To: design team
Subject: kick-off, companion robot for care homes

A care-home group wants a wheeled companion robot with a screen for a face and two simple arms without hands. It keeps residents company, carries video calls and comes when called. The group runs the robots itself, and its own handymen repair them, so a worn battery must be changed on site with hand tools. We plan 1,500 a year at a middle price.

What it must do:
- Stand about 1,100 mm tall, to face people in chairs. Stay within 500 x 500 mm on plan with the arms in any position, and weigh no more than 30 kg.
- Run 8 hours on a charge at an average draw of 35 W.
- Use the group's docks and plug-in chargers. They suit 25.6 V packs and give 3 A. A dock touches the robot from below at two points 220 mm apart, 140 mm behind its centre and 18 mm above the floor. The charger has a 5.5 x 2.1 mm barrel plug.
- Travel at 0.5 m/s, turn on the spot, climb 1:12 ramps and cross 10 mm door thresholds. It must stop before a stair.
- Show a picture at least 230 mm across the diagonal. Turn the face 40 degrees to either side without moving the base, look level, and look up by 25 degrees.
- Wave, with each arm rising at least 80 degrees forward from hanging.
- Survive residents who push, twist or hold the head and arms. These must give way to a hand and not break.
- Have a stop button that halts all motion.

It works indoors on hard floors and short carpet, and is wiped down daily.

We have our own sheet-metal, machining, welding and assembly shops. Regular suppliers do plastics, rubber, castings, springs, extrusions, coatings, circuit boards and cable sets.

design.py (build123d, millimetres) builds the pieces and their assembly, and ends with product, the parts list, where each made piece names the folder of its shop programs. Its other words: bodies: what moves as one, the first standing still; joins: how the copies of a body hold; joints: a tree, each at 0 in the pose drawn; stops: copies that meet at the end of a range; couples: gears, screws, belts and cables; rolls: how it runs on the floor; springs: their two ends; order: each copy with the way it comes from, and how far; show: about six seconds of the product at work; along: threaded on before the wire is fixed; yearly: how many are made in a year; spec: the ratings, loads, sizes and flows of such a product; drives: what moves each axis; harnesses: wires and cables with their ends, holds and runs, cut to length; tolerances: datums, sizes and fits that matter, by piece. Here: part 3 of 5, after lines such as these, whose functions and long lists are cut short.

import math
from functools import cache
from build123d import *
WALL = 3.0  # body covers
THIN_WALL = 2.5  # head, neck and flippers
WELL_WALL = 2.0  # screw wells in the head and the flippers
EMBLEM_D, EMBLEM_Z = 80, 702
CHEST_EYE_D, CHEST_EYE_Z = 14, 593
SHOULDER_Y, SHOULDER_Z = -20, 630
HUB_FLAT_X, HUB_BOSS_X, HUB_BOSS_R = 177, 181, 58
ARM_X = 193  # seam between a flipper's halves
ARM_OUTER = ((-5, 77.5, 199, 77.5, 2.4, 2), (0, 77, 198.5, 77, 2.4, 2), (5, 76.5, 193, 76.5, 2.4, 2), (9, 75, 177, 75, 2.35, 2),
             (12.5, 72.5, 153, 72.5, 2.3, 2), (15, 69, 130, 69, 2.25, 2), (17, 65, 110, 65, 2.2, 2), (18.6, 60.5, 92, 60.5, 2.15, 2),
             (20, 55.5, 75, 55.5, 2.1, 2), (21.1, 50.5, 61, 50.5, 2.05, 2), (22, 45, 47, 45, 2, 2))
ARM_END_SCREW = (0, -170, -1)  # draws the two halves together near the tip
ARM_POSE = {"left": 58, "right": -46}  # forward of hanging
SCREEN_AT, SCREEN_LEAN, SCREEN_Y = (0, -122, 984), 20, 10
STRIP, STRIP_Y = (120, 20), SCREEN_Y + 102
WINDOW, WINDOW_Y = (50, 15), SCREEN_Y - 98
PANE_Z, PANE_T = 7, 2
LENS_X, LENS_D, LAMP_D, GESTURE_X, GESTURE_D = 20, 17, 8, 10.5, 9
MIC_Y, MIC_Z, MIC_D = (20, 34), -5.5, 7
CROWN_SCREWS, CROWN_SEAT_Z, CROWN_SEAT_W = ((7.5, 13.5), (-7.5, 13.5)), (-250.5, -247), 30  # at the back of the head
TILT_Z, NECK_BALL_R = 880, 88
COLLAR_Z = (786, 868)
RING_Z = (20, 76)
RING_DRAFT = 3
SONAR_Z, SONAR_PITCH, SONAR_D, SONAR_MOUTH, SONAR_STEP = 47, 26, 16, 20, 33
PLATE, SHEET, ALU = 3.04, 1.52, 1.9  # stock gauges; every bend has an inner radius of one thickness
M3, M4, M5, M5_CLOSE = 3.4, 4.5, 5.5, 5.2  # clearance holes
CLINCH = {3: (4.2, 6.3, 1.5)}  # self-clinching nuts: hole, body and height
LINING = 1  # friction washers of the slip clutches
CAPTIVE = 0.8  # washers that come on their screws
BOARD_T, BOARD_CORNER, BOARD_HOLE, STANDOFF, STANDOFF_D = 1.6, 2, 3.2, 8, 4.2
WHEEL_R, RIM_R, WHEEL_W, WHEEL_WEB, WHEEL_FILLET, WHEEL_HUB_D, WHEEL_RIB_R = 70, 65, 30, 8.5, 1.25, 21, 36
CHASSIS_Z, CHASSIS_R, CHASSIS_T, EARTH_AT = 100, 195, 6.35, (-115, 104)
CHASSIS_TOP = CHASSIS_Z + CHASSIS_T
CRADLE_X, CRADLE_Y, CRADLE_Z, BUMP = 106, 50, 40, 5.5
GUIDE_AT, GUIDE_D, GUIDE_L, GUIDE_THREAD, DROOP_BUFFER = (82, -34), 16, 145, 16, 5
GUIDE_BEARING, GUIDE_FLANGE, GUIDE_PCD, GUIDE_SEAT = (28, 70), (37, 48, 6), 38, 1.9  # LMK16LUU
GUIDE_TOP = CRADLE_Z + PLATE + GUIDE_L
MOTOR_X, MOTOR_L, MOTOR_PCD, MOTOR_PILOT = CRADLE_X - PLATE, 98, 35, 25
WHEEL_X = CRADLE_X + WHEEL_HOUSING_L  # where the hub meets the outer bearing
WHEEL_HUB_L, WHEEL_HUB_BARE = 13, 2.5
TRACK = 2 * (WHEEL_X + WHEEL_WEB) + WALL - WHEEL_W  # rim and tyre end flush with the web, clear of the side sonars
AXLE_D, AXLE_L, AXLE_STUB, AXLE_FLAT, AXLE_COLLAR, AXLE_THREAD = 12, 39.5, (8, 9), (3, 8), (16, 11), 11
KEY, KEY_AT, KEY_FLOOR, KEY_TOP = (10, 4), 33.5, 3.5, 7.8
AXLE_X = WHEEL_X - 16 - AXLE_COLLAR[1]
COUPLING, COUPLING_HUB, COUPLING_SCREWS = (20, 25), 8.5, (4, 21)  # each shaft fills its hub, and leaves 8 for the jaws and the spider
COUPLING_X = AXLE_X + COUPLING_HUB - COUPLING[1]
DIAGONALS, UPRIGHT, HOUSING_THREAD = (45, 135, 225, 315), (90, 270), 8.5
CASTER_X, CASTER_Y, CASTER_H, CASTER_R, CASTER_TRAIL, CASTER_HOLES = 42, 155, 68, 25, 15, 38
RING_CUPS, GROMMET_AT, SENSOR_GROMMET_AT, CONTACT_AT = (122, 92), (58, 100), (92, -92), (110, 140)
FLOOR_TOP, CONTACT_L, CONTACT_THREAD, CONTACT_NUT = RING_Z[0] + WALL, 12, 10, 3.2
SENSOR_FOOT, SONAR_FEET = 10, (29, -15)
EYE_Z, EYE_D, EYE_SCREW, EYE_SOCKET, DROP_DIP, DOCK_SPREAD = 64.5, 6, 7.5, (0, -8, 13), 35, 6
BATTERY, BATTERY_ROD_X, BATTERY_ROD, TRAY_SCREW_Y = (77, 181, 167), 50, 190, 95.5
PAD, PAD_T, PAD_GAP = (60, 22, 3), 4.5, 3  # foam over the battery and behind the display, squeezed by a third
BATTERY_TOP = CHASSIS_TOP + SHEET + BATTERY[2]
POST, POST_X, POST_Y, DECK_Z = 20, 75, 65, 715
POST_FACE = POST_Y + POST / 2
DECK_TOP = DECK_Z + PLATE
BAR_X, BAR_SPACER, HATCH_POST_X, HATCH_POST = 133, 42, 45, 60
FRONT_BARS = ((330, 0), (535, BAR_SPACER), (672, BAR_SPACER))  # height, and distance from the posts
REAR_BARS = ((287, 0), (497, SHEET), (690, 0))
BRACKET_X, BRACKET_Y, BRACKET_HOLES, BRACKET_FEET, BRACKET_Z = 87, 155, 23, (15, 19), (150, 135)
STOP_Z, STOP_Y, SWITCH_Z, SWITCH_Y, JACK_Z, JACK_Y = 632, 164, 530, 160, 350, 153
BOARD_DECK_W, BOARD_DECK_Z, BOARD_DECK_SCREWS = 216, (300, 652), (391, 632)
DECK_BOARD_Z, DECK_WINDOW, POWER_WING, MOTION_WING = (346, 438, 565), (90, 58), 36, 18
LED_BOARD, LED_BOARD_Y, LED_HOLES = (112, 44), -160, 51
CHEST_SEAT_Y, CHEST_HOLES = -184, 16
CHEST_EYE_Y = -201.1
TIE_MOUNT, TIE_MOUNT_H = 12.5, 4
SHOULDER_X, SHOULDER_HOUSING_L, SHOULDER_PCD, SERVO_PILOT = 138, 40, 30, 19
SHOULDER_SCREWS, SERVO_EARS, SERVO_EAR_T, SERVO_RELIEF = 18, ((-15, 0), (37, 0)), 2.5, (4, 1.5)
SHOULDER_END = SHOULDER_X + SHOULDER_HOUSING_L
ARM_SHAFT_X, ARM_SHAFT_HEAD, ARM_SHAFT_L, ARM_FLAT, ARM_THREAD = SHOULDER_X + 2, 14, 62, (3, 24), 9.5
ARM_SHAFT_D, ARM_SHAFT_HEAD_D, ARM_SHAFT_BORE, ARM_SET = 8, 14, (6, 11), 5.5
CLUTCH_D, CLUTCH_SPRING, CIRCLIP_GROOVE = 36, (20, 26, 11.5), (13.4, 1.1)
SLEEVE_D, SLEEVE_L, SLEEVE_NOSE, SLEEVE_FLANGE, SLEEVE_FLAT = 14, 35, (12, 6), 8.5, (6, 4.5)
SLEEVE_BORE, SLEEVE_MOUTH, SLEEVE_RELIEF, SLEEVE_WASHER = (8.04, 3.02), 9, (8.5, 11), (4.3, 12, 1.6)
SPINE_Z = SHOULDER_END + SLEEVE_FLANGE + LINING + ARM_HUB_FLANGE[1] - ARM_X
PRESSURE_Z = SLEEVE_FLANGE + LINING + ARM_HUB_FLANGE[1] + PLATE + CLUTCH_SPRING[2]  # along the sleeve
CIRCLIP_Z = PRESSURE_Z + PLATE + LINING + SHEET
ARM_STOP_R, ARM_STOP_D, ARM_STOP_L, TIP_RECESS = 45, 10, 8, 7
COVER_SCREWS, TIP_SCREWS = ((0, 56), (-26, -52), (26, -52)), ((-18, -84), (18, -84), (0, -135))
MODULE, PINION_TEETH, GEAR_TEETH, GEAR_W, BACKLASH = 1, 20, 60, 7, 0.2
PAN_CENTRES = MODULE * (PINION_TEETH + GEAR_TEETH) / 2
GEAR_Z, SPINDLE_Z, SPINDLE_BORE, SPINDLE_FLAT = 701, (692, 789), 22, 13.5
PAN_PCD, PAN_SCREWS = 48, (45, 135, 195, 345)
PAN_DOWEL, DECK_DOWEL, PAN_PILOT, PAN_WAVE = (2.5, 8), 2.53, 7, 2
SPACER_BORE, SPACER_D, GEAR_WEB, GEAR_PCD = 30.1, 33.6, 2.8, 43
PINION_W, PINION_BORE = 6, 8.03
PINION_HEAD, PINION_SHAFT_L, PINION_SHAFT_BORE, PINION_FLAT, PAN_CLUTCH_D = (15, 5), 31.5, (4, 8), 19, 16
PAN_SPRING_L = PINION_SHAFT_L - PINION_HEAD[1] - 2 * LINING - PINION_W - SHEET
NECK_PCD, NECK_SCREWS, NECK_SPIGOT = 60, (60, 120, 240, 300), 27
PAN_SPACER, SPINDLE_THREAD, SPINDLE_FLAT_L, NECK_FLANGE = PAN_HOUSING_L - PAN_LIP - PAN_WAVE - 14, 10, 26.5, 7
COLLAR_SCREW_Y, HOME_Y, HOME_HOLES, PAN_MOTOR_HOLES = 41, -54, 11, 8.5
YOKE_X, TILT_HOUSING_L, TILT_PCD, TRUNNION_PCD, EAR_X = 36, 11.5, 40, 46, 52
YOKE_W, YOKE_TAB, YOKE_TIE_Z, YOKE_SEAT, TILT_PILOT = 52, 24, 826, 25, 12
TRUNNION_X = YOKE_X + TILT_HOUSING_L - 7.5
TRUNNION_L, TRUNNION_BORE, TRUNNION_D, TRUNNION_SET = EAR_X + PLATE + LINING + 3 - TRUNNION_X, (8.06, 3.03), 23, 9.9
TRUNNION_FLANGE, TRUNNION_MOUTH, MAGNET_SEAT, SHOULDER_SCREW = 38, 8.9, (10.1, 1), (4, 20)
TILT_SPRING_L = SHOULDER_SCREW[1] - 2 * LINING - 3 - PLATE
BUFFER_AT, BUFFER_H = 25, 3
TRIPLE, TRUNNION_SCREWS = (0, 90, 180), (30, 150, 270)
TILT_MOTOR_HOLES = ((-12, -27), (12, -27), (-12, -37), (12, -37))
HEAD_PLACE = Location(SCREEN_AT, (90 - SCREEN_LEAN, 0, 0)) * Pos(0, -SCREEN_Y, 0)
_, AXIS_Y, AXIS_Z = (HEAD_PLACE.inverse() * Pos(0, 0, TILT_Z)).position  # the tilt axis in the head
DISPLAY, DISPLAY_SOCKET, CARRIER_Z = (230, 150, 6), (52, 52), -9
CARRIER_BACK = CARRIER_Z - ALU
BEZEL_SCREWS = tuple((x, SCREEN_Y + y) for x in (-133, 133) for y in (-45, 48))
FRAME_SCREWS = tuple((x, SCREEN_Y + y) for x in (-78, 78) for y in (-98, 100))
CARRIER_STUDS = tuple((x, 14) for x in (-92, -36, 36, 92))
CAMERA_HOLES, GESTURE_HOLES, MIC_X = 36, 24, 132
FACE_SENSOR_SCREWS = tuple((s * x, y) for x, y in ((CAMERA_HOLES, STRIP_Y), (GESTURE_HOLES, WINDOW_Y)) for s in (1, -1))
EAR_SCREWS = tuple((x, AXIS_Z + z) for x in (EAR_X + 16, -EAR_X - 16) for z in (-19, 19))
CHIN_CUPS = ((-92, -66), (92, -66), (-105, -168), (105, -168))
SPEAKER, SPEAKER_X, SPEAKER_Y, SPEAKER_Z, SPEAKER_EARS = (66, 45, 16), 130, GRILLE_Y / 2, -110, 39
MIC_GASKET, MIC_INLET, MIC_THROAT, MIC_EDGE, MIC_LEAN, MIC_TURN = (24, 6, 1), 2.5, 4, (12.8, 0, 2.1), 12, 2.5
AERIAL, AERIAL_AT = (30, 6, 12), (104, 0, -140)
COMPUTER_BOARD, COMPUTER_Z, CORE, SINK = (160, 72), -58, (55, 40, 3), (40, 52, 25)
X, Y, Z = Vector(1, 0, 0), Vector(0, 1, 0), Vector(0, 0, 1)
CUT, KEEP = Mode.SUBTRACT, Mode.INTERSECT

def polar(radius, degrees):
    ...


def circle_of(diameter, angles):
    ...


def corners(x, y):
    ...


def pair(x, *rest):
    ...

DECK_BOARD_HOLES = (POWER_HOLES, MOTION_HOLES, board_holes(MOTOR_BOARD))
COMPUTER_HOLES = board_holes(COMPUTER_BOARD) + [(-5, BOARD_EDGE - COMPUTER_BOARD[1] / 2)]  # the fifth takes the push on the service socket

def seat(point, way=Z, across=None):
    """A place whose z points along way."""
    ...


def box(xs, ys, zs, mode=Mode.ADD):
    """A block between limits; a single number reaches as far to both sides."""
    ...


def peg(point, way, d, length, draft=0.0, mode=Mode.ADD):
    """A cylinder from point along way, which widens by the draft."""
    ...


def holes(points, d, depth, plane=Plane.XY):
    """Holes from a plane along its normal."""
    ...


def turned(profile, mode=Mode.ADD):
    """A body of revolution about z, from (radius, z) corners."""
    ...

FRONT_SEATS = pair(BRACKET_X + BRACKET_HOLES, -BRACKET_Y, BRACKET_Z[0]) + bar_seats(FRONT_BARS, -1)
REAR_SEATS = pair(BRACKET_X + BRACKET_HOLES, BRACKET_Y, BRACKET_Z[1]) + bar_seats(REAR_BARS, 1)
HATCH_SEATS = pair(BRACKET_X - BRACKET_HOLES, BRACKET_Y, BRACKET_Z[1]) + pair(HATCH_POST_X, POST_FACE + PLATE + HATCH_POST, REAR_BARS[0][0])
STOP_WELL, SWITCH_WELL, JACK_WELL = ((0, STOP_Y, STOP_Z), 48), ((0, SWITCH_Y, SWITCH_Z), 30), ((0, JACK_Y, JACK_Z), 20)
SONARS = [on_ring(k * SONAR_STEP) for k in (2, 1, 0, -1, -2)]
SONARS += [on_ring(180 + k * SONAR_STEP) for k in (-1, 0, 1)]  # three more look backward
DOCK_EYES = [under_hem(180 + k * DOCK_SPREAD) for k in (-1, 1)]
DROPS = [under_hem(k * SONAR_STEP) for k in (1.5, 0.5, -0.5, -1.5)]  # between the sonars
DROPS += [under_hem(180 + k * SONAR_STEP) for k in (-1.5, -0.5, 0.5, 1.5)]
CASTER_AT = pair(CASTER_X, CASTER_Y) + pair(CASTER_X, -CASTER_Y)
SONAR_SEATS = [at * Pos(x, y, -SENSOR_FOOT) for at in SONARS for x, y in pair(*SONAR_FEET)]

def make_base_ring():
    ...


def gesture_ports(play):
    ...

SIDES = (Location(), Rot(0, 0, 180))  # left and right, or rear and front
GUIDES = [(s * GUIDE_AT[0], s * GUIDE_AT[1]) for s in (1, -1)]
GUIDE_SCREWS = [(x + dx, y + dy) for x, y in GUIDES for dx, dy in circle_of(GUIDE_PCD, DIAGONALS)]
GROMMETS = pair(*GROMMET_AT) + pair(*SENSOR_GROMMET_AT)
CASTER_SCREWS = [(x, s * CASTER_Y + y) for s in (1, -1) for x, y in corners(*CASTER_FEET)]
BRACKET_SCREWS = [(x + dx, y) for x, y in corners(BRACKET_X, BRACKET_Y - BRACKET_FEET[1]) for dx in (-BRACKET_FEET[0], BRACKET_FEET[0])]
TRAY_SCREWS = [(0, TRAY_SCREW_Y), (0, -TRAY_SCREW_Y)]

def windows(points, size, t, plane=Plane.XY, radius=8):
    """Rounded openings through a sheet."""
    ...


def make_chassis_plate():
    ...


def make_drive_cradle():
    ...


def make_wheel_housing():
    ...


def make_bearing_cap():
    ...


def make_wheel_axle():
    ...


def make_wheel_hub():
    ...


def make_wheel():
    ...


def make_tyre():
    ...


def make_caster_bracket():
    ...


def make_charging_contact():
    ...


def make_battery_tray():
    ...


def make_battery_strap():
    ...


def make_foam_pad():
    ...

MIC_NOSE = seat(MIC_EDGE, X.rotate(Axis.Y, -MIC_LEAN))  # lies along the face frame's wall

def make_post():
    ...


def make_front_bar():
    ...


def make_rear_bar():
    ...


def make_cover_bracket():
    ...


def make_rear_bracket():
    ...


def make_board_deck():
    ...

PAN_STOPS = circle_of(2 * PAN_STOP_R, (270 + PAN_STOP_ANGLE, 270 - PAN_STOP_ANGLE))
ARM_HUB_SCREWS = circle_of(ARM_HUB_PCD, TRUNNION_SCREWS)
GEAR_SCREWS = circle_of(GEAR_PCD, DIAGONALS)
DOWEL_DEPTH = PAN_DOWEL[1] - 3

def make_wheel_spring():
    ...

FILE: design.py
# ---------------------------------------------------------------- standard parts


@cache
def ring(bore, outside, length):
    with BuildPart() as part:
        turned([(bore / 2, 0), (outside / 2, 0), (outside / 2, length), (bore / 2, length)])
    return part.part


def hexagon(across, zs, mode=Mode.ADD):
    with BuildSketch(Plane.XY.offset(zs[0])) as outline:
        RegularPolygon(across / 2, 6, major_radius=False)
    extrude(outline.sketch, zs[1] - zs[0], mode=mode)


def shank(d, length):
    return [(0, -length), (0.38 * d, -length), (d / 2, 0.12 * d - length), (d / 2, 0)]


@cache
def button_screw(d, length):
    with BuildPart() as screw:  # ISO 7380
        turned([*shank(d, length), (0.95 * d, 0), (0.95 * d, 0.08 * d), (0.86 * d, 0.22 * d), (0.39 * d, 0.55 * d), (0, 0.55 * d)])
        hexagon(d / 2 + 0.5, (0.15 * d, d), CUT)
    return screw.part


@cache
def cap_screw(d, length):
    r, key = {3: (2.75, 2.5), 4: (3.5, 3), 5: (4.25, 4), 8: (6.5, 6)}[d]
    with BuildPart() as screw:  # ISO 4762
        turned([*shank(d, length), (r, 0), (r, 0.9 * d), (0.9 * r, d), (0, d)])
        hexagon(key, (0.45 * d, d), CUT)
    return screw.part


@cache
def tapping_screw(d, length):
    with BuildPart() as screw:
        turned([(0, -length), (0.1 * d, -length), (d / 2, 0.8 * d - length), (d / 2, 0),
                (0.95 * d, 0), (0.95 * d, 0.48 * d), (0.62 * d, 0.83 * d), (0, 0.83 * d)])
        box(0.45 * d, 0.1 * d, (0.35 * d, d), CUT)
        box(0.1 * d, 0.45 * d, (0.35 * d, d), CUT)
    return screw.part


@cache
def washer_screw(kind, d, length, across):
    """A screw with a captive washer, whose underside is its origin."""
    plain = kind(d, length)
    with BuildPart() as screw:
        peg((0, 0, 0), Z, across, CAPTIVE)
        with Locations((0, 0, CAPTIVE)):
            add(plain)
    return screw.part


@cache
def set_screw(d, length):
    with BuildPart() as screw:  # ISO 4026
        turned([*shank(d, length), (0, 0)])
        hexagon(d / 2, (-d / 2, 0), CUT)
    return screw.part


@cache
def nut(d, across, height, collar=0):
    with BuildPart() as part:
        hexagon(across, (0, height))
        if collar:
            peg((0, 0, height), Z, 0.94 * across, collar, -20)
        holes([(0, 0)], d, height + collar)
    return part.part


@cache
def clinch_nut(d):
    hole, across, height = CLINCH[d]
    with BuildPart() as part:
        turned([(d / 2, -0.9), (hole / 2, -0.9), (hole / 2, 0), (across / 2, 0), (across / 2, height), (d / 2, height)])
    return part.part


@cache
def make_carrier_stud():
    with BuildPart() as stud:
        turned([(0, 0), (1.5, 0), (1.5, 9.6), (1.1, 10), (0, 10)])
    return stud.part


@cache
def rod(d, length, draft=0):
    with BuildPart() as part:
        peg((0, 0, 0), -Z, d, length, draft)
    return part.part


@cache
def make_encoder_magnet():
    with BuildPart() as magnet:
        peg((0, 0, 0), Z, 10, 2)
    return magnet.part


@cache
def make_flange_nut():
    with BuildPart() as part:  # DIN 6923 M5
        turned([(0, 0), (5.9, 0), (5.9, 1), (3.9, 1.8), (0, 1.8)])
        hexagon(8, (0, 5))
        holes([(0, 0)], 5, 5)
    return part.part


@cache
def make_shoulder_screw():
    r, length = SHOULDER_SCREW[0] / 2, SHOULDER_SCREW[1]
    with BuildPart() as screw:
        turned([*((x, z - length) for x, z in shank(3, 4)), (r, -length), (r, 0), (3.75, 0), (3.75, 3), (0, 3)])
        hexagon(2, (1, 3), CUT)
    return screw.part


@cache
def dowel(d, length):
    with BuildPart() as pin:  # ISO 2338
        turned([(0, 0), (0.4 * d, 0), (d / 2, 0.1 * d), (d / 2, length - 0.1 * d), (0.4 * d, length), (0, length)])
    return pin.part


@cache
def make_coupling():
    with BuildPart() as coupling:  # two hubs and their spider, drawn as one
        peg((0, 0, 0), Z, *COUPLING)
        for z in (0, COUPLING[1] - COUPLING_HUB):
            peg((0, 0, z), Z, AXLE_STUB[0], COUPLING_HUB, mode=CUT)
        for z in COUPLING_SCREWS:
            peg((0, 0, z), Y, 4, COUPLING[0], mode=CUT)
    return coupling.part


@cache
def make_hatch_post():
    with BuildPart() as post:
        hexagon(5.5, (0, HATCH_POST))
        peg((0, 0, 0), -Z, 3, 6)
        peg((0, 0, HATCH_POST), -Z, 3, 9, mode=CUT)
    return post.part


@cache
def make_guide_shaft():
    with BuildPart() as shaft:
        peg((0, 0, 0), Z, GUIDE_D - 0.02, GUIDE_L)
        chamfer(shaft.edges().filter_by(GeomType.CIRCLE), 0.5)
        for z in (0, GUIDE_L - GUIDE_THREAD):
            peg((0, 0, z), Z, 8, GUIDE_THREAD, mode=CUT)
    return shaft.part


@cache
def make_linear_bearing():
    side, across, thick = GUIDE_FLANGE
    with BuildPart() as unit:
        peg((0, 0, 0), Z, across, thick)
        box(side / 2, side / 2, (0, thick), KEEP)
        peg((0, 0, 0), Z, *GUIDE_BEARING)
        holes([(0, 0)], GUIDE_D + 0.02, GUIDE_BEARING[1])
        holes(circle_of(GUIDE_PCD, DIAGONALS), M4, thick)
        holes(circle_of(GUIDE_PCD, DIAGONALS), 7.5, thick, Plane.XY.offset(GUIDE_SEAT))
    return unit.part


@cache
def make_clutch_circlip():
    with BuildPart() as clip:  # DIN 471
        add(ring(CIRCLIP_GROOVE[0], 17.6, 1))
        box(1, (0, 10), (0, 1), CUT)
    return clip.part


@cache
def make_grommet():
    with BuildPart() as grommet:
        turned([(8, -3), (9.8, -3), (10.8, -0.6), (10.8, 0), (10, 0), (10, CHASSIS_T), (13, CHASSIS_T), (13, CHASSIS_T + 2), (8, CHASSIS_T + 2)])
    return grommet.part


@cache
def make_tie_mount():
    with BuildPart() as mount:  # the cable lies along x
        box(TIE_MOUNT / 2, TIE_MOUNT / 2, (0, 1))
        box(4.5, 2, (0, TIE_MOUNT_H))
        box(2.8, 3, (1, TIE_MOUNT_H - 1.2), CUT)
    return mount.part


@cache
def make_wheel_key():
    with BuildPart() as key:
        with BuildSketch():
            SlotOverall(*KEY)
        extrude(amount=KEY[1])
    return key.part


@cache
def make_spindle_locknut():
    with BuildPart() as part:  # DIN 981 KM6
        turned([(15, 0), (19, 0), (22.5, 2), (22.5, 7), (15, 7)])
        with PolarLocations(22.5, 4):
            Box(4, 5, 20, mode=CUT)
    return part.part


# ---------------------------------------------------------------- bought units; a shaft points along z from the face at z = 0


@cache
def output_shaft(d, flat, length, start):
    with BuildPart() as shaft:
        peg((0, 0, -4), Z, d - 0.02, length + 4)
        box(d, (flat, d), (start, length), CUT)
    return shaft.part


@cache
def make_wheel_motor():
    pilot = MOTOR_PILOT / 2 - 0.01
    with BuildPart() as motor:
        turned([(0, -MOTOR_L), (20, -MOTOR_L), (20, -86), (19, -86), (19, -36), (21, -36), (21, 0), (pilot, 0), (pilot, 2), (4.03, 2), (4.03, -4), (0, -4)])
        holes(circle_of(MOTOR_PCD, DIAGONALS), 4, 8, Plane.XY.offset(-8))
        box(8.7, (16, 27), (-95, -89))
    return motor.part


@cache
def make_pan_motor():
    pilot = PAN_PILOT / 2 - 0.01
    with BuildPart() as motor:
        turned([(0, -60), (12.5, -60), (12.5, -52), (12.2, -52), (12.2, -21), (12.5, -21), (12.5, 0), (pilot, 0), (pilot, 2.5), (2.03, 2.5), (2.03, -4), (0, -4)])
        holes(pair(PAN_MOTOR_HOLES, 0), 3, 6, Plane.XY.offset(-6))
        box(7, (-18, -9), (-58.3, -53.7))
    return motor.part


@cache
def make_tilt_motor():
    with BuildPart() as motor:
        box(18, (-42, 14), (-24, 0))
        fillet(motor.edges().filter_by(Axis.Z), 3)
        peg((0, -42, -12), -Y, 23, 28)
        peg((0, 0, 0), Z, TILT_PILOT - 0.02, 3)
        peg((0, 0, 3), -Z, 8.06, 7, mode=CUT)
        holes(TILT_MOTOR_HOLES, 3, 6, Plane.XY.offset(-6))
        box((9, 17), (-68, -60), (-15, -9))
    return motor.part


@cache
def make_shoulder_servo():
    with BuildPart() as servo:
        box((-11, 33), 10, (-38, 0))
        box((-19, 41), 9, (-SERVO_EAR_T, 0))
        holes(SERVO_EARS, M3, SERVO_EAR_T, Plane.XY.offset(-SERVO_EAR_T))
        peg((0, 0, 0), Z, SERVO_PILOT - 0.02, 2.5)
        peg((0, 0, 2.5), -Z, 6.06, 6.5, mode=CUT)
        box((19, 29), 2.9, (-43, -38))
    return servo.part


@cache
def make_caster_plate():
    with BuildPart() as plate:
        with BuildSketch(Plane.XY.offset(CASTER_H - 2)):
            RectangleRounded(50, 50, 5)
        extrude(amount=2)
        holes(corners(CASTER_HOLES / 2, CASTER_HOLES / 2), M5, CASTER_H)
        turned([(0, 57), (7, 57), (7, 58.9), (4, 58.9), (4, CASTER_H - 2), (0, CASTER_H - 2)])
    return plate.part


@cache
def make_caster_fork():
    with BuildPart() as fork:
        with BuildSketch(Plane.YZ):
            Polygon((-12, 61), (-12, 52), (CASTER_TRAIL - 5, CASTER_R - 6), (CASTER_TRAIL + 7, CASTER_R - 6), (14, 61), align=None)
        extrude(amount=12.5, both=True)
        box(10.5, 60, (0, 59), CUT)
        peg((0, 0, 61), Z, 30, CASTER_H - 63)
        peg((0, 0, 50), Z, 8.1, 20, mode=CUT)
        peg((-13.5, CASTER_TRAIL, CASTER_R), X, 6, 27)
    return fork.part


@cache
def make_caster_wheel():
    with BuildPart() as wheel:
        Cylinder(CASTER_R, 20.6)
        fillet(wheel.edges().filter_by(GeomType.CIRCLE), 4)
        Hole(3.05)
    return wheel.part


@cache
def make_battery():
    with BuildPart() as pack:
        box(BATTERY[0] / 2, BATTERY[1] / 2, (0, BATTERY[2]))
        fillet(pack.edges(), 3)
    return pack.part


@cache
def make_sonar():
    with BuildPart() as sonar:
        box(23, (-18, -12), SENSOR_FOOT)
        box(SONAR_FEET[0] + 4, (-18, -12), (-SENSOR_FOOT, 2 - SENSOR_FOOT))
        for x in (-SONAR_PITCH / 2, SONAR_PITCH / 2):
            peg((x, -12, 0), Y, SONAR_D, 10)
        holes(pair(*SONAR_FEET), M3, 2, Plane.XY.offset(-SENSOR_FOOT))
        box(6, (-17.5, -12.5), (SENSOR_FOOT, SENSOR_FOOT + 3))
    return sonar.part


def wall_eye(dip):
    """A sensor behind the ring's wall. Its window stands outside the skin, and looks down by dip."""
    window = Plane((0, 0.2, -EYE_D / 2), X, (0, *polar(1, RING_DRAFT - dip)))
    with BuildPart() as eye:
        box(7, (-12, -WALL - 0.12), (-6, 11))
        peg((0, -WALL - 1, 0), Y, EYE_D, 10)
        split(bisect_by=window, keep=Keep.BOTTOM)
        peg((0, -WALL, EYE_SCREW), -Y, 3, 6.5, mode=CUT)
        box(6, (EYE_SOCKET[1] - 2.5, EYE_SOCKET[1] + 2.5), (11, EYE_SOCKET[2]))
    return eye.part


@cache
def make_dock_receiver():
    return wall_eye(0)


@cache
def make_drop_sensor():
    return wall_eye(DROP_DIP)


@cache
def make_home_sensor():
    with BuildPart() as sensor:
        box(6, (-10, 6), (0, 7))
        box(HOME_HOLES + 4, 4, (0, 3))
        holes(pair(HOME_HOLES, 0), M3, 3)
        box(4, 2.3, (7, 13))
    return sensor.part


@cache
def make_tilt_encoder():
    with BuildPart() as encoder:
        box(16, (-32, 14), (-6, 0))
        peg((0, 0, 0), Z, TILT_PILOT - 0.1, 4.5)
        holes(TILT_MOTOR_HOLES[:2], 3, 6, Plane.XY.offset(-6))
        box((16, 21), (-24, -16), (-5.5, -1))
    return encoder.part


def sensor_board(size, hole_x, socket_at, socket_w=8.4):
    """A small bought board under z = 0, with its socket on the back."""
    box(size[0] / 2, size[1] / 2, (-BOARD_T, 0))
    holes(pair(hole_x, 0), M3, BOARD_T, Plane.XY.offset(-BOARD_T))
    box(socket_w / 2, (socket_at - 2.2, socket_at + 2.2), (-6, -BOARD_T))


@cache
def make_chest_sensor():
    with BuildPart() as sensor:
        sensor_board((40, 20), CHEST_HOLES, 0)
        turned([(0, 0), (4, 0), (4, 16.5), (2.5, 17.6), (0, 18)])
    return sensor.part


@cache
def make_camera():
    reach = PANE_Z + PANE_T - CARRIER_BACK
    with BuildPart() as camera:
        sensor_board((80, 20), CAMERA_HOLES, -4, 9.5)  # JST GH, five ways
        peg((-LENS_X, 0, 0), Z, LENS_D, reach)
        peg((-LENS_X, 0, reach - 1.5), Z, 6, 1.5, 60, CUT)
        peg((LENS_X, 0, 0), Z, LAMP_D, reach - 0.5)
    return camera.part


@cache
def make_gesture_sensor():
    snouts = gesture_ports(0)
    with BuildPart() as sensor:
        sensor_board((56, 18), GESTURE_HOLES, 4)
        extrude(snouts, PANE_Z + PANE_T - CARRIER_BACK - 0.5)
    return sensor.part


@cache
def make_microphone_pair():
    with BuildPart() as pair_of:
        box((-6, 16), 12, (0, 5.5))
        split(bisect_by=Plane(MIC_NOSE), keep=Keep.BOTTOM)
        box(2.2, 4.2, (-5, 0))
    return pair_of.part


@cache
def make_display():
    with BuildPart() as display:
        box(DISPLAY[0] / 2, DISPLAY[1] / 2, (-DISPLAY[2], 0))
        box((DISPLAY_SOCKET[0] - 9, DISPLAY_SOCKET[0] + 9), (DISPLAY_SOCKET[1] - 2.5, DISPLAY_SOCKET[1] + 2.5), (-11, -DISPLAY[2]))
    return display.part


@cache
def make_speaker():
    length, width, height = SPEAKER
    with BuildPart() as speaker:  # a closed box; the cone lies in the dent
        box(length / 2, width / 2, (0, height))
        fillet(speaker.edges().filter_by(Axis.Z), 4)
        with BuildSketch():
            SlotOverall(2 * SPEAKER_EARS + 10, 10)
        extrude(amount=2)
        windows([(0, 0)], (52, 33), 2, Plane.XY.offset(height - 2), 16)
        holes(pair(SPEAKER_EARS, 0), M3, 2)
    return speaker.part


@cache
def make_charging_socket():
    with BuildPart() as jack:
        turned([(0, -13), (3.25, -13), (3.25, -8), (4, -8), (4, 0), (5, 0), (5, 2), (2.8, 2), (2.8, -9), (1, -9), (1, 1), (0, 1)])
    return jack.part


@cache
def make_computer_module():
    with BuildPart() as module:
        box(CORE[0] / 2, CORE[1] / 2, (0, CORE[2]))
    return module.part


@cache
def make_aerial():
    with BuildPart() as aerial:
        box(AERIAL[0] / 2, AERIAL[1] / 2, (0, AERIAL[2]))
    return aerial.part


@cache
def make_stop_button():
    with BuildPart() as button:
        turned([(0, -26), (9, -26), (9, -14), (11, -14), (11, 0), (14, 0), (14, 4), (9, 4), (9, 11), (18, 11), (18, 16), (13, 20), (0, 21)])
        for x in (-4, 4):
            box((x - 0.25, x + 0.25), 2.4, (-33, -26))
    return button.part

@cache
def make_main_switch():
    with BuildPart() as switch:
        box(10.5, 7.5, (0, 2))
        box(8.3, 5, (2, 4))
        box(9.5, 6.35, (-11, 0))
        with BuildSketch(Plane.XZ):
            Polygon((-9.5, -9), (9.5, -9), (10.1, -THIN_WALL - 0.05), (-10.1, -THIN_WALL - 0.05), align=None)
        extrude(amount=3, both=True)
        for x in (-7, 0, 7):
            box((x - 0.4, x + 0.4), 2.4, (-17.1, -11))
    return switch.part


# ---------------------------------------------------------------- where the copies stand


def on(frames, *places):
    """Each place in each of the frames."""
    return [frame * place for frame in frames for place in places]


def down_at(points, z):
    """Screws whose heads bear on the height z from above."""
    return [Pos(x, y, z) for x, y in points]


def up_at(points, z):
    return [seat((x, y, z), -Z) for x, y in points]


def lift(*zs):
    return [Pos(0, 0, z) for z in zs]


def on_axle(x):
    return seat((x, 0, WHEEL_R), X)


def on_posts(way, levels):
    """Places on the front (-1) or rear (1) posts: height and distance from their faces."""
    return [seat((x, way * (POST_FACE + off), z), Y * way) for z, off in levels for x in (POST_X, -POST_X)]


CASTERS = down_at(CASTER_AT, 0)
# A shoulder's frame has z along the shaft from the robot's middle; the right drive is the left one turned upside down.
SHOULDERS = [Pos(0, SHOULDER_Y, SHOULDER_Z) * Rot(0, turn, 0) * seat((0, 0, 0), X) for turn in (0, 180)]
SHAFTS = [SHOULDERS[0] * Rot(0, 0, -ARM_POSE["left"]), SHOULDERS[1] * Rot(0, 0, 180 + ARM_POSE["right"])]
ARMS = on(SHAFTS, *lift(ARM_X))
SLEEVES = on(SHAFTS, *lift(SHOULDER_END))
POST_SIDE, RING_OUT = POST_X + POST / 2, TRUNNION_L + LINING + PLATE
SHOULDER_FEET = [(y - SHOULDER_Y, z) for y, z in corners(POST_Y, SHOULDER_SCREWS)]
PAN_MOTOR = seat((0, PAN_CENTRES, DECK_TOP), -Z)
PINION = seat((0, PAN_CENTRES, GEAR_Z + PINION_W), -Z) * Rot(0, 0, 180 / PINION_TEETH)
PINION_SHAFT = PINION * Pos(0, 0, -LINING - PINION_HEAD[1])
CHEEKS = on(SIDES, seat((YOKE_X, 0, TILT_Z), X))
EARS = [HEAD_PLACE * Pos(0, AXIS_Y, AXIS_Z) * Rot(0, turn, 0) for turn in (0, 180)]
TRUNNIONS = on(EARS, seat((TRUNNION_X, 0, 0), X, Z))
SPEAKERS = [HEAD_PLACE * seat((s * SPEAKER_X, SPEAKER_Y, SPEAKER_Z), X * s, Z * -s) for s in (1, -1)]
IN_HEAD = [HEAD_PLACE]
MICROPHONES = [HEAD_PLACE * Location((s * (MIC_X + MIC_EDGE[0]), sum(MIC_Y) / 2, CARRIER_Z), (0, 0, 90 - s * (90 - MIC_TURN))) * Pos(-MIC_EDGE[0], 0, 0)
               for s in (1, -1)]
BOARDS = [seat((0, POST_FACE + STANDOFF, z), Y, -X) for z in DECK_BOARD_Z] + [HEAD_PLACE * seat((0, STANDOFF - PLATE, COMPUTER_Z), Y)]
BOARD_MOUNTS = [at * Pos(*p) for at, mounts in zip(BOARDS, (*DECK_BOARD_HOLES, COMPUTER_HOLES)) for p in mounts]
DECK_LEVELS = [(z, SHEET) for z in BOARD_DECK_SCREWS]
STRAP_Z = BATTERY_TOP + PAD_GAP
TIE_MOUNTS = [("Chassis plate-1", seat((s * 30, 78, CHASSIS_Z), -Z, Vector(s, 1, 0))) for s in (1, -1)] + [
    ("Front bar-3", seat((-20, -POST_FACE - BAR_SPACER, FRONT_BARS[2][0]), Y, Z)),
    ("Rear bar-3", seat((-20, POST_FACE + PLATE, REAR_BARS[2][0]), Y, Z)),
    ("Head deck-1", HEAD_PLACE * seat((-37, 0, -122), Y, Vector(-1, 0, 2))),
]

AT = {
    "Chassis plate": lift(CHASSIS_Z),
    "Post": down_at(corners(POST_X, POST_Y), CHASSIS_TOP),
    "Post foot screw, thread lock": up_at(corners(POST_X, POST_Y), CHASSIS_Z),
    "Post screw": down_at(corners(POST_X, POST_Y), DECK_TOP),
    "Earth screw": down_at([EARTH_AT], CHASSIS_TOP),
    "Grommet": down_at(GROMMETS, CHASSIS_Z),
    "Tie mount": [at for _, at in TIE_MOUNTS],
    "Drive cradle": lift(0),
    "Guide shaft": down_at(GUIDES, CRADLE_Z + PLATE),
    "Guide screw, thread lock": up_at(GUIDES, CRADLE_Z) + down_at(GUIDES, GUIDE_TOP + 2),
    "Linear bearing": down_at(GUIDES, CHASSIS_TOP),
    "Linear bearing screw, thread lock": down_at(GUIDE_SCREWS, CHASSIS_TOP + GUIDE_SEAT),
    "Wheel spring": down_at(GUIDES, CRADLE_Z + PLATE),
    "Droop washer": down_at(GUIDES, GUIDE_TOP),
    "Droop buffer": down_at(GUIDES, GUIDE_TOP - DROOP_BUFFER),
    "Bump pad": down_at(pair(CRADLE_X + 7, 0), CHASSIS_Z),
    "Wheel motor": on(SIDES, on_axle(MOTOR_X)),
    "Wheel motor shaft": on(SIDES, on_axle(MOTOR_X)),
    "Wheel axle": on(SIDES, on_axle(AXLE_X)),
    "Wheel coupling": on(SIDES, on_axle(COUPLING_X)),
    "Axle set screw, thread lock": on(SIDES, *(on_axle(COUPLING_X + z) * seat((0, AXLE_FLAT[0] + 6, 0), Y) for z in COUPLING_SCREWS)),
    "Wheel housing": on(SIDES, on_axle(CRADLE_X)),
    "Wheel bearing outer": on(SIDES, on_axle(WHEEL_X - 16), on_axle(WHEEL_X - 8)),
    "Wheel bearing inner": on(SIDES, on_axle(WHEEL_X - 16), on_axle(WHEEL_X - 8)),
    "Bearing cap": on(SIDES, on_axle(WHEEL_X)),
    "Wheel motor screw, thread lock": on(on(SIDES, on_axle(WHEEL_X)), *down_at(circle_of(MOTOR_PCD, DIAGONALS), SHEET)),
    "Wheel key": on(SIDES, Pos(AXLE_X + KEY_AT, 0, WHEEL_R + KEY_FLOOR)),
    "Wheel hub": on(SIDES, on_axle(WHEEL_X)),
    "Wheel": on(SIDES, on_axle(WHEEL_X)),
    "Tyre": on(SIDES, on_axle(TRACK / 2)),
    "Wheel washer": on(SIDES, on_axle(WHEEL_X + WHEEL_HUB_L)),
    "Wheel screw, thread lock": on(SIDES, on_axle(WHEEL_X + WHEEL_HUB_L + 1.2)),
    "Caster bracket": on(SIDES, seat((0, CASTER_Y, CHASSIS_Z), -Z)),
    "Caster bracket screw, thread lock": up_at(CASTER_SCREWS, CHASSIS_Z - PLATE),
    "Caster plate": CASTERS,
    "Caster fork": CASTERS,
    "Caster wheel": on(CASTERS, seat((0, CASTER_TRAIL, CASTER_R), X)),
    "Caster screw": on(CASTERS, *up_at(corners(CASTER_HOLES / 2, CASTER_HOLES / 2), CASTER_H - 2)),
    "Caster nut": on(CASTERS, *down_at(corners(CASTER_HOLES / 2, CASTER_HOLES / 2), CASTER_H + PLATE)),
    "Base ring": lift(0),
    "Base ring screw, nylon patch": up_at(corners(*RING_CUPS), CHASSIS_Z - WALL),
    "Sonar": SONARS,
    "Dock receiver": DOCK_EYES,
    "Drop sensor": DROPS,
    "Base sensor screw": on(SONAR_SEATS, *lift(2)),
    "Eye screw": on(DOCK_EYES + DROPS, seat((0, 0, EYE_SCREW), Y)),
    "Charging contact": down_at(pair(*CONTACT_AT), RING_Z[0]),
    "Contact nut": down_at(pair(*CONTACT_AT), FLOOR_TOP) + down_at(pair(*CONTACT_AT), FLOOR_TOP + CONTACT_NUT),
    "Cover bracket": on(SIDES[1:], *down_at(pair(BRACKET_X, BRACKET_Y), CHASSIS_TOP)),
    "Rear bracket": down_at(pair(BRACKET_X, BRACKET_Y), CHASSIS_TOP),
    "Cover bracket screw": down_at(BRACKET_SCREWS, CHASSIS_TOP + PLATE),
    "Battery tray": lift(CHASSIS_TOP),
    "Tray screw": down_at(TRAY_SCREWS, CHASSIS_TOP + SHEET),
    "Battery": lift(CHASSIS_TOP + SHEET),
    "Battery rod": down_at(pair(BATTERY_ROD_X, 0), CHASSIS_Z + BATTERY_ROD),
    "Foam pad": up_at([(0, 0)], STRAP_Z) + on(IN_HEAD, *(seat((x, SCREEN_Y + y, CARRIER_Z), Z, Y) for x, y in corners(98, 42))),
    "Battery strap": lift(STRAP_Z),
    "Battery nut": [at for z in (CHASSIS_TOP, STRAP_Z - 4.7, STRAP_Z + PLATE) for at in down_at(pair(BATTERY_ROD_X, 0), z)],
    "Post nut": on(on_posts(1, [(z, 0) for z, _ in (*DECK_LEVELS, *REAR_BARS)]) + on_posts(-1, [(z, 0) for z, _ in FRONT_BARS])
                   + on(SHOULDERS, *down_at(SHOULDER_FEET, POST_SIDE)), seat((0, 0, -POST), -Z)),
    "Front bar": [seat((0, -POST_FACE - off, z), -Y) for z, off in FRONT_BARS],
    "Rear bar": [seat((0, POST_FACE + off, z), Y) for z, off in REAR_BARS],
    "Bar screw": on_posts(-1, [(FRONT_BARS[0][0], PLATE)]) + on_posts(1, [(z, PLATE) for z, _ in REAR_BARS[::2]]),
    "Bar spacer": on_posts(-1, [(z, 0) for z, _ in FRONT_BARS[1:]]),
    "Long bar screw": on_posts(-1, [(z, off + PLATE) for z, off in FRONT_BARS[1:]]),
    "Middle bar screw": on_posts(1, [(REAR_BARS[1][0], SHEET + PLATE)]),
    "Hatch post": [seat(p, Y) for p in pair(HATCH_POST_X, POST_FACE + PLATE, REAR_BARS[0][0])],
    "Board deck": lift(0),
    "Board deck washer": on_posts(1, DECK_LEVELS),
    "Board deck screw": on(on_posts(1, DECK_LEVELS), *lift(1)),
    "Board standoff": on(BOARD_MOUNTS, *lift(-STANDOFF)),
    "Board screw": on(BOARD_MOUNTS, *lift(BOARD_T)),
    "Power board": BOARDS[:1],
    "Motion board": BOARDS[1:2],
    "Motor board": BOARDS[2:3],
    "Shoulder bracket": on(SHOULDERS, Pos(-SHOULDER_Y, 0, POST_SIDE)),
    "Shoulder bracket screw": on(SHOULDERS, *down_at(SHOULDER_FEET, POST_SIDE + PLATE)),
    "Shoulder servo": on(SHOULDERS, *lift(SHOULDER_X - PLATE)),
    "Servo shaft": on(SHAFTS, *lift(SHOULDER_X - PLATE)),
    "Servo screw": on(SHOULDERS, *up_at(SERVO_EARS, SHOULDER_X - PLATE - SERVO_EAR_T)),
    "Arm shaft": on(SHAFTS, *lift(ARM_SHAFT_X)),
    "Arm set screw, thread lock": on(SHAFTS, seat((0, 7.5, ARM_SHAFT_X + ARM_SET), Y)),
    "Shoulder housing": on(SHOULDERS, *lift(SHOULDER_X)),
    "Shoulder housing screw, thread lock": on(SHOULDERS, *up_at(circle_of(SHOULDER_PCD, UPRIGHT), SHOULDER_X - PLATE)),
    "Shoulder bearing outer": on(SHOULDERS, *lift(SHOULDER_END - 24, SHOULDER_END - 7)),
    "Shoulder bearing inner": on(SHOULDERS, *lift(SHOULDER_END - 24, SHOULDER_END - 7)),
    "Shoulder bearing spacer": on(SHOULDERS, *lift(SHOULDER_END - 17)),
    "Shoulder deck": lift(DECK_Z),
    "Pan housing": lift(DECK_TOP),
    "Pan dowel": down_at(circle_of(PAN_PCD, UPRIGHT), DECK_TOP + DOWEL_DEPTH - PAN_DOWEL[1]),
    "Pan wave spring": lift(DECK_TOP + 14 + PAN_SPACER),
    "Pan housing screw": up_at(circle_of(PAN_PCD, PAN_SCREWS), DECK_Z),
    "Pan bearing outer": lift(DECK_TOP + 7 + PAN_SPACER, DECK_TOP),
    "Pan bearing inner": lift(DECK_TOP + 7 + PAN_SPACER, DECK_TOP),
    "Pan spacer": lift(DECK_TOP + 7),
    "Pan spindle": lift(SPINDLE_Z[0]),
    "Pan gear": lift(GEAR_Z),
    "Gear spacer": lift(GEAR_Z + GEAR_W + PLATE, GEAR_Z),
    "Pan stop plate": lift(GEAR_Z + GEAR_W),
    "Gear washer": up_at(GEAR_SCREWS, GEAR_Z + GEAR_W - GEAR_WEB),
    "Gear screw, nylon patch": up_at(GEAR_SCREWS, GEAR_Z + GEAR_W - GEAR_WEB - 0.5),
    "Pan stop post": up_at(PAN_STOPS, DECK_Z),
    "Pan stop screw": up_at(PAN_STOPS, DECK_Z - ARM_STOP_L),
    "Pan stop nut": down_at(PAN_STOPS, DECK_TOP),
    "Spindle locknut, thread lock": lift(GEAR_Z - 7),
    "Pan motor": [PAN_MOTOR],
    "Pan motor shaft": [PAN_MOTOR * Rot(0, 0, 180 / PINION_TEETH)],
    "Pan motor screw": up_at(pair(PAN_MOTOR_HOLES, PAN_CENTRES), DECK_Z),
    "Pan pinion": [PINION],
    "Pinion shaft": [PINION_SHAFT],
    "Pinion set screw, thread lock": [PINION_SHAFT * seat((0, PINION_HEAD[0] / 2, PINION_HEAD[1] / 2), Y)],
    "Pan friction washer": on([PINION], *lift(-LINING, PINION_W)),
    "Pan clutch plate": on([PINION], *lift(PINION_W + LINING)),
    "Pan clutch spring": on([PINION_SHAFT], *lift(PINION_SHAFT_L - PAN_SPRING_L)),
    "Pan clutch washer": on([PINION_SHAFT], *lift(PINION_SHAFT_L)),
    "Pan clutch nut": on([PINION_SHAFT], *lift(PINION_SHAFT_L + 1.2)),
    "Home sensor": up_at([(0, HOME_Y)], DECK_Z),
    "Home sensor screw": up_at(pair(HOME_HOLES, HOME_Y), DECK_Z - 3),
    "Yoke base": lift(SPINDLE_Z[1]),
    "Yoke cheek": [seat((x, 0, TILT_Z), X) for x in (YOKE_X - PLATE, -YOKE_X)],
    "Neck screw, thread lock": down_at(circle_of(NECK_PCD, NECK_SCREWS), SPINDLE_Z[1] + PLATE),
    "Neck collar": lift(TILT_Z),
    "Collar screw": up_at([(0, COLLAR_SCREW_Y), (0, -COLLAR_SCREW_Y)], COLLAR_Z[0]),
    "Tilt housing": CHEEKS,
    "Tilt housing screw": on(CHEEKS, *down_at(circle_of(TILT_PCD, TRIPLE), TILT_HOUSING_L)),
    "Tilt bearing outer": on(CHEEKS, *lift(TILT_HOUSING_L - 7)),
    "Tilt bearing inner": on(CHEEKS, *lift(TILT_HOUSING_L - 7)),
    "Tilt motor": on(CHEEKS[:1], *lift(-PLATE)),
    "Tilt motor shaft": on(TRUNNIONS[:1], *lift(YOKE_X - PLATE - TRUNNION_X)),
    "Tilt encoder": on(CHEEKS[1:], *lift(-PLATE)),
    "Tilt motor screw, thread lock": on(CHEEKS, *down_at(TILT_MOTOR_HOLES, 0))[:6],
    "Encoder magnet": on(TRUNNIONS[1:], *lift(MAGNET_SEAT[1] - 2)),
    "Trunnion": TRUNNIONS,
    "Trunnion set screw, thread lock": on(TRUNNIONS[:1], seat((0, 11, TRUNNION_SET), Y)),
    "Tilt friction washer": on(TRUNNIONS, *lift(EAR_X + PLATE - TRUNNION_X, TRUNNION_L)),
    "Pressure ring": on(TRUNNIONS, *lift(RING_OUT - PLATE)),
    "Tilt clutch spring": on(TRUNNIONS, *down_at(circle_of(TRUNNION_PCD, TRUNNION_SCREWS), RING_OUT)),
    "Trunnion screw, thread lock": on(TRUNNIONS, *down_at(circle_of(TRUNNION_PCD, TRUNNION_SCREWS), RING_OUT + TILT_SPRING_L)),
    "Tilt ear": EARS,
    "Ear screw, thread lock": on(IN_HEAD, *(seat((x, 0, z), Y) for x, z in EAR_SCREWS)),
    "Tilt buffer": on(IN_HEAD, *(seat((x, -PLATE, AXIS_Z + z), Y) for x, z in corners(YOKE_X - PLATE / 2, BUFFER_AT))),
    "Head deck": IN_HEAD,
    "Deck nut": on(SPEAKERS, *up_at(pair(SPEAKER_EARS, 0), -PLATE))
    + on(IN_HEAD, *(seat((x, 0, z), Y) for x, z in CHIN_CUPS), *down_at(CROWN_SCREWS, CROWN_SEAT_Z[1] + PLATE)),
    "Speaker": SPEAKERS,
    "Speaker screw": on(SPEAKERS, *down_at(pair(SPEAKER_EARS, 0), 2)),
    "Speaker gasket": on(SPEAKERS, *lift(SPEAKER[2])),
    "Board rest": on(IN_HEAD, seat((3, 0, COMPUTER_Z - 30), -Y)),
    "Computer board": BOARDS[3:],
    "Computer module": on(BOARDS[3:], *lift(BOARD_T)),
    "Heat sink": on(BOARDS[3:], *lift(BOARD_T + CORE[2])),
    "Aerial": on(IN_HEAD, *(seat(p, Y) for p in pair(*AERIAL_AT))),
    "Display carrier": on(IN_HEAD, *lift(CARRIER_BACK)),
    "Carrier stud": on(IN_HEAD, *up_at(CARRIER_STUDS, CARRIER_Z)),
    "Carrier nut": on(IN_HEAD, *up_at(CARRIER_STUDS, CARRIER_BACK - PLATE)),
    "Display": on(IN_HEAD, Pos(0, SCREEN_Y, 0)),
    "Camera": on(IN_HEAD, Pos(0, STRIP_Y, CARRIER_BACK)),
    "Gesture sensor": on(IN_HEAD, Pos(0, WINDOW_Y, CARRIER_BACK)),
    "Face sensor nut": on(IN_HEAD, *down_at(FACE_SENSOR_SCREWS, CARRIER_Z)),
    "Face sensor screw": on(IN_HEAD, *up_at(FACE_SENSOR_SCREWS, CARRIER_BACK - BOARD_T)),
    "Microphone pair": MICROPHONES,
    "Microphone gasket": on(MICROPHONES, MIC_NOSE),
    "Face frame": IN_HEAD,
    "Screen bezel": IN_HEAD,
    "Face screw": on(IN_HEAD, *up_at(BEZEL_SCREWS + FRAME_SCREWS, CARRIER_BACK)),
    "Camera strip": on(IN_HEAD, Pos(0, STRIP_Y, PANE_Z)),
    "Lower window": on(IN_HEAD, Pos(0, WINDOW_Y, PANE_Z)),
    "Lower head cover": IN_HEAD,
    "Lower cover screw": on(IN_HEAD, *(seat((x, -PLATE - WELL_WALL, z), -Y) for x, z in CHIN_CUPS)),
    "Chin band": IN_HEAD,
    "Left grille": IN_HEAD,
    "Right grille": IN_HEAD,
    "Head shell": IN_HEAD,
    "Head shell screw": on(IN_HEAD, *up_at(CROWN_SCREWS, CROWN_SEAT_Z[0])),
    "Front shell": lift(0),
    "V surround": lift(0),
    "Chest insert": lift(0),
    "Emblem disc": lift(0),
    "Chest sticker": lift(0),
    "Sensor ring": [seat((0, CHEST_EYE_Y, CHEST_EYE_Z), -Y)],
    "Chest sensor": [seat((0, CHEST_SEAT_Y, CHEST_EYE_Z), -Y)],
    "LED board": [seat((0, LED_BOARD_Y + BOARD_T, EMBLEM_Z), -Y)],
    "Chest screw": [seat(p, Y) for p in pair(CHEST_HOLES, CHEST_SEAT_Y + BOARD_T, CHEST_EYE_Z) + pair(LED_HOLES, LED_BOARD_Y + BOARD_T, EMBLEM_Z)],
    "Front cover screw": on([seat(p, Y) for p in FRONT_SEATS], *lift(PLATE)),
    "Rear shell": lift(0),
    "Back yoke": lift(0),
    "Nape insert": lift(0),
    "Stop button": [seat(STOP_WELL[0], Y)],
    "Stop button nut": [seat((0, STOP_Y - THIN_WALL, STOP_Z), -Y)],
    "Main switch": [seat(SWITCH_WELL[0], Y)],
    "Charging socket": [seat(JACK_WELL[0], Y)],
    "Charging socket nut": [seat((0, JACK_Y - THIN_WALL, JACK_Z), -Y)],
    "Rear cover screw": on([seat(p, Y) for p in REAR_SEATS], *lift(THIN_WALL)),
    "Service hatch": lift(0),
    "Hatch screw": on([seat(p, Y) for p in HATCH_SEATS], *lift(THIN_WALL)),
    "Left hub": lift(0),
    "Right hub": lift(0),
    "Hub screw, nylon patch": on(SHOULDERS, *down_at(circle_of(SHOULDER_PCD, DIAGONALS), HUB_BOSS_X)),
    "Clutch sleeve": SLEEVES,
    "Friction washer": on(SLEEVES, *lift(SLEEVE_FLANGE, PRESSURE_Z + PLATE)),
    "Arm hub": on(SLEEVES, *lift(SLEEVE_FLANGE + LINING)),
    "Arm hub screw, thread lock": on(ARMS, *down_at(ARM_HUB_SCREWS, SPINE_Z + PLATE)),
    "Clutch spring": on(ARMS, *lift(SPINE_Z + PLATE)),
    "Pressure plate": on(SLEEVES, *lift(PRESSURE_Z)),
    "Clutch plate": on(SLEEVES, *lift(CIRCLIP_Z - SHEET)),
    "Clutch circlip": on(SLEEVES, *lift(CIRCLIP_Z)),
    "Arm shaft washer": on(SLEEVES, *lift(SLEEVE_L)),
    "Arm shaft screw, thread lock": on(SLEEVES, *lift(SLEEVE_L + SLEEVE_WASHER[2])),
    "Arm spine": on(ARMS, *lift(SPINE_Z)),
    "Arm stop spacer": on(ARMS, Pos(0, -ARM_STOP_R, SPINE_Z - ARM_STOP_L)),
    "Arm stop screw": on(ARMS, *up_at([(0, -ARM_STOP_R)], SPINE_Z - ARM_STOP_L)),
    "Arm stop nut": on(ARMS, Pos(0, -ARM_STOP_R, SPINE_Z + PLATE)),
    "Arm inner": ARMS,
    "Arm cover": ARMS,
    "Arm tip": ARMS,
    "Arm tip screw": on(ARMS, *up_at(TIP_SCREWS, SPINE_Z)),
    "Arm screw": on(ARMS, *up_at(COVER_SCREWS, SPINE_Z - WELL_WALL)),
    "Arm end screw": on(ARMS, seat(Vector(ARM_END_SCREW) - Z * WELL_WALL, -Z)),
    "Arm cap": on(ARMS, *lift(ARM_OUTER[-1][0])),
}
AT["Wheel motor"] = [at * Rot(0, 0, turn) for at, turn in zip(AT["Wheel motor"], (-90, 90))]  # both sockets face the back

if __name__ == "__main__":
    assembly = Compound(children=[
        *[at * make_chassis_plate() for at in AT["Chassis plate"]],  # Chassis plate
        *[at * make_post() for at in AT["Post"]],  # Post
        *[at * button_screw(5, 20) for at in AT["Post foot screw, thread lock"]],  # Post foot screw, thread lock
        *[at * button_screw(5, 16) for at in AT["Post screw"]],  # Post screw
        *[at * button_screw(4, 6) for at in AT["Earth screw"]],  # Earth screw
        *[at * make_grommet() for at in AT["Grommet"]],  # Grommet
        *[at * make_tie_mount() for at in AT["Tie mount"]],  # Tie mount
        *[at * make_drive_cradle() for at in AT["Drive cradle"]],  # Drive cradle
        *[at * make_guide_shaft() for at in AT["Guide shaft"]],  # Guide shaft
        *[at * cap_screw(8, 16) for at in AT["Guide screw, thread lock"]],  # Guide screw, thread lock
        *[at * make_linear_bearing() for at in AT["Linear bearing"]],  # Linear bearing
        *[at * cap_screw(4, 10) for at in AT["Linear bearing screw, thread lock"]],  # Linear bearing screw, thread lock
        *[at * make_wheel_spring() for at in AT["Wheel spring"]],  # Wheel spring
        *[at * ring(8.4, 24, 2) for at in AT["Droop washer"]],  # Droop washer
        *[at * ring(15.5, 26, DROOP_BUFFER) for at in AT["Droop buffer"]],  # Droop buffer
        *[at * rod(10, 2.5, -18) for at in AT["Bump pad"]],  # Bump pad
        *[at * make_wheel_motor() for at in AT["Wheel motor"]],  # Wheel motor
        *[at * output_shaft(8, 3, 19, 5) for at in AT["Wheel motor shaft"]],  # Wheel motor shaft
        *[at * make_wheel_axle() for at in AT["Wheel axle"]],  # Wheel axle
        *[at * make_coupling() for at in AT["Wheel coupling"]],  # Wheel coupling
        *[at * set_screw(4, 6) for at in AT["Axle set screw, thread lock"]],  # Axle set screw, thread lock
        *[at * make_wheel_housing() for at in AT["Wheel housing"]],  # Wheel housing
        *[at * ring(17.2, 28, 8) for at in AT["Wheel bearing outer"]],  # Wheel bearing outer
        *[at * ring(12, 17.1, 8) for at in AT["Wheel bearing inner"]],  # Wheel bearing inner
        *[at * make_bearing_cap() for at in AT["Bearing cap"]],  # Bearing cap
        *[at * cap_screw(4, 60) for at in AT["Wheel motor screw, thread lock"]],  # Wheel motor screw, thread lock
        *[at * make_wheel_key() for at in AT["Wheel key"]],  # Wheel key
        *[at * make_wheel_hub() for at in AT["Wheel hub"]],  # Wheel hub
        *[at * make_wheel() for at in AT["Wheel"]],  # Wheel
        *[at * make_tyre() for at in AT["Tyre"]],  # Tyre
        *[at * ring(5.3, 15, 1.2) for at in AT["Wheel washer"]],  # Wheel washer
        *[at * button_screw(5, 10) for at in AT["Wheel screw, thread lock"]],  # Wheel screw, thread lock
        *[at * make_caster_bracket() for at in AT["Caster bracket"]],  # Caster bracket
        *[at * button_screw(5, 8) for at in AT["Caster bracket screw, thread lock"]],  # Caster bracket screw, thread lock
        *[at * make_caster_plate() for at in AT["Caster plate"]],  # Caster plate
        *[at * make_caster_fork() for at in AT["Caster fork"]],  # Caster fork
        *[at * make_caster_wheel() for at in AT["Caster wheel"]],  # Caster wheel
        *[at * button_screw(5, 12) for at in AT["Caster screw"]],  # Caster screw
        *[at * nut(5, 8, 4.7, 1.5) for at in AT["Caster nut"]],  # Caster nut
        *[at * make_base_ring() for at in AT["Base ring"]],  # Base ring
        *[at * button_screw(4, 8) for at in AT["Base ring screw, nylon patch"]],  # Base ring screw, nylon patch
        *[at * make_sonar() for at in AT["Sonar"]],  # Sonar
        *[at * make_dock_receiver() for at in AT["Dock receiver"]],  # Dock receiver
        *[at * make_drop_sensor() for at in AT["Drop sensor"]],  # Drop sensor
        *[at * tapping_screw(2.9, 9.5) for at in AT["Base sensor screw"]],  # Base sensor screw
        *[at * button_screw(3, 8) for at in AT["Eye screw"]],  # Eye screw
        *[at * make_charging_contact() for at in AT["Charging contact"]],  # Charging contact
        *[at * nut(4, 7, 3.2) for at in AT["Contact nut"]],  # Contact nut
        *[at * make_cover_bracket() for at in AT["Cover bracket"]],  # Cover bracket
        *[at * make_rear_bracket() for at in AT["Rear bracket"]],  # Rear bracket
        *[at * button_screw(5, 8) for at in AT["Cover bracket screw"]],  # Cover bracket screw
        *[at * make_battery_tray() for at in AT["Battery tray"]],  # Battery tray
        *[at * cap_screw(5, 8) for at in AT["Tray screw"]],  # Tray screw
        *[at * make_battery() for at in AT["Battery"]],  # Battery
        *[at * rod(5, BATTERY_ROD) for at in AT["Battery rod"]],  # Battery rod
        *[at * make_foam_pad() for at in AT["Foam pad"]],  # Foam pad
        *[at * make_battery_strap() for at in AT["Battery strap"]],  # Battery strap
        *[at * nut(5, 8, 4.7) for at in AT["Battery nut"]],  # Battery nut
        *[at * make_flange_nut() for at in AT["Post nut"]],  # Post nut
        *[at * make_front_bar() for at in AT["Front bar"]],  # Front bar
        *[at * make_rear_bar() for at in AT["Rear bar"]],  # Rear bar
        *[at * button_screw(5, 30) for at in AT["Bar screw"]],  # Bar screw
        *[at * ring(5.3, 12, BAR_SPACER) for at in AT["Bar spacer"]],  # Bar spacer
        *[at * cap_screw(5, 75) for at in AT["Long bar screw"]],  # Long bar screw
        *[at * button_screw(5, 35) for at in AT["Middle bar screw"]],  # Middle bar screw
        *[at * make_hatch_post() for at in AT["Hatch post"]],  # Hatch post
        *[at * make_board_deck() for at in AT["Board deck"]],  # Board deck
        *[at * ring(5.3, 10, 1) for at in AT["Board deck washer"]],  # Board deck washer
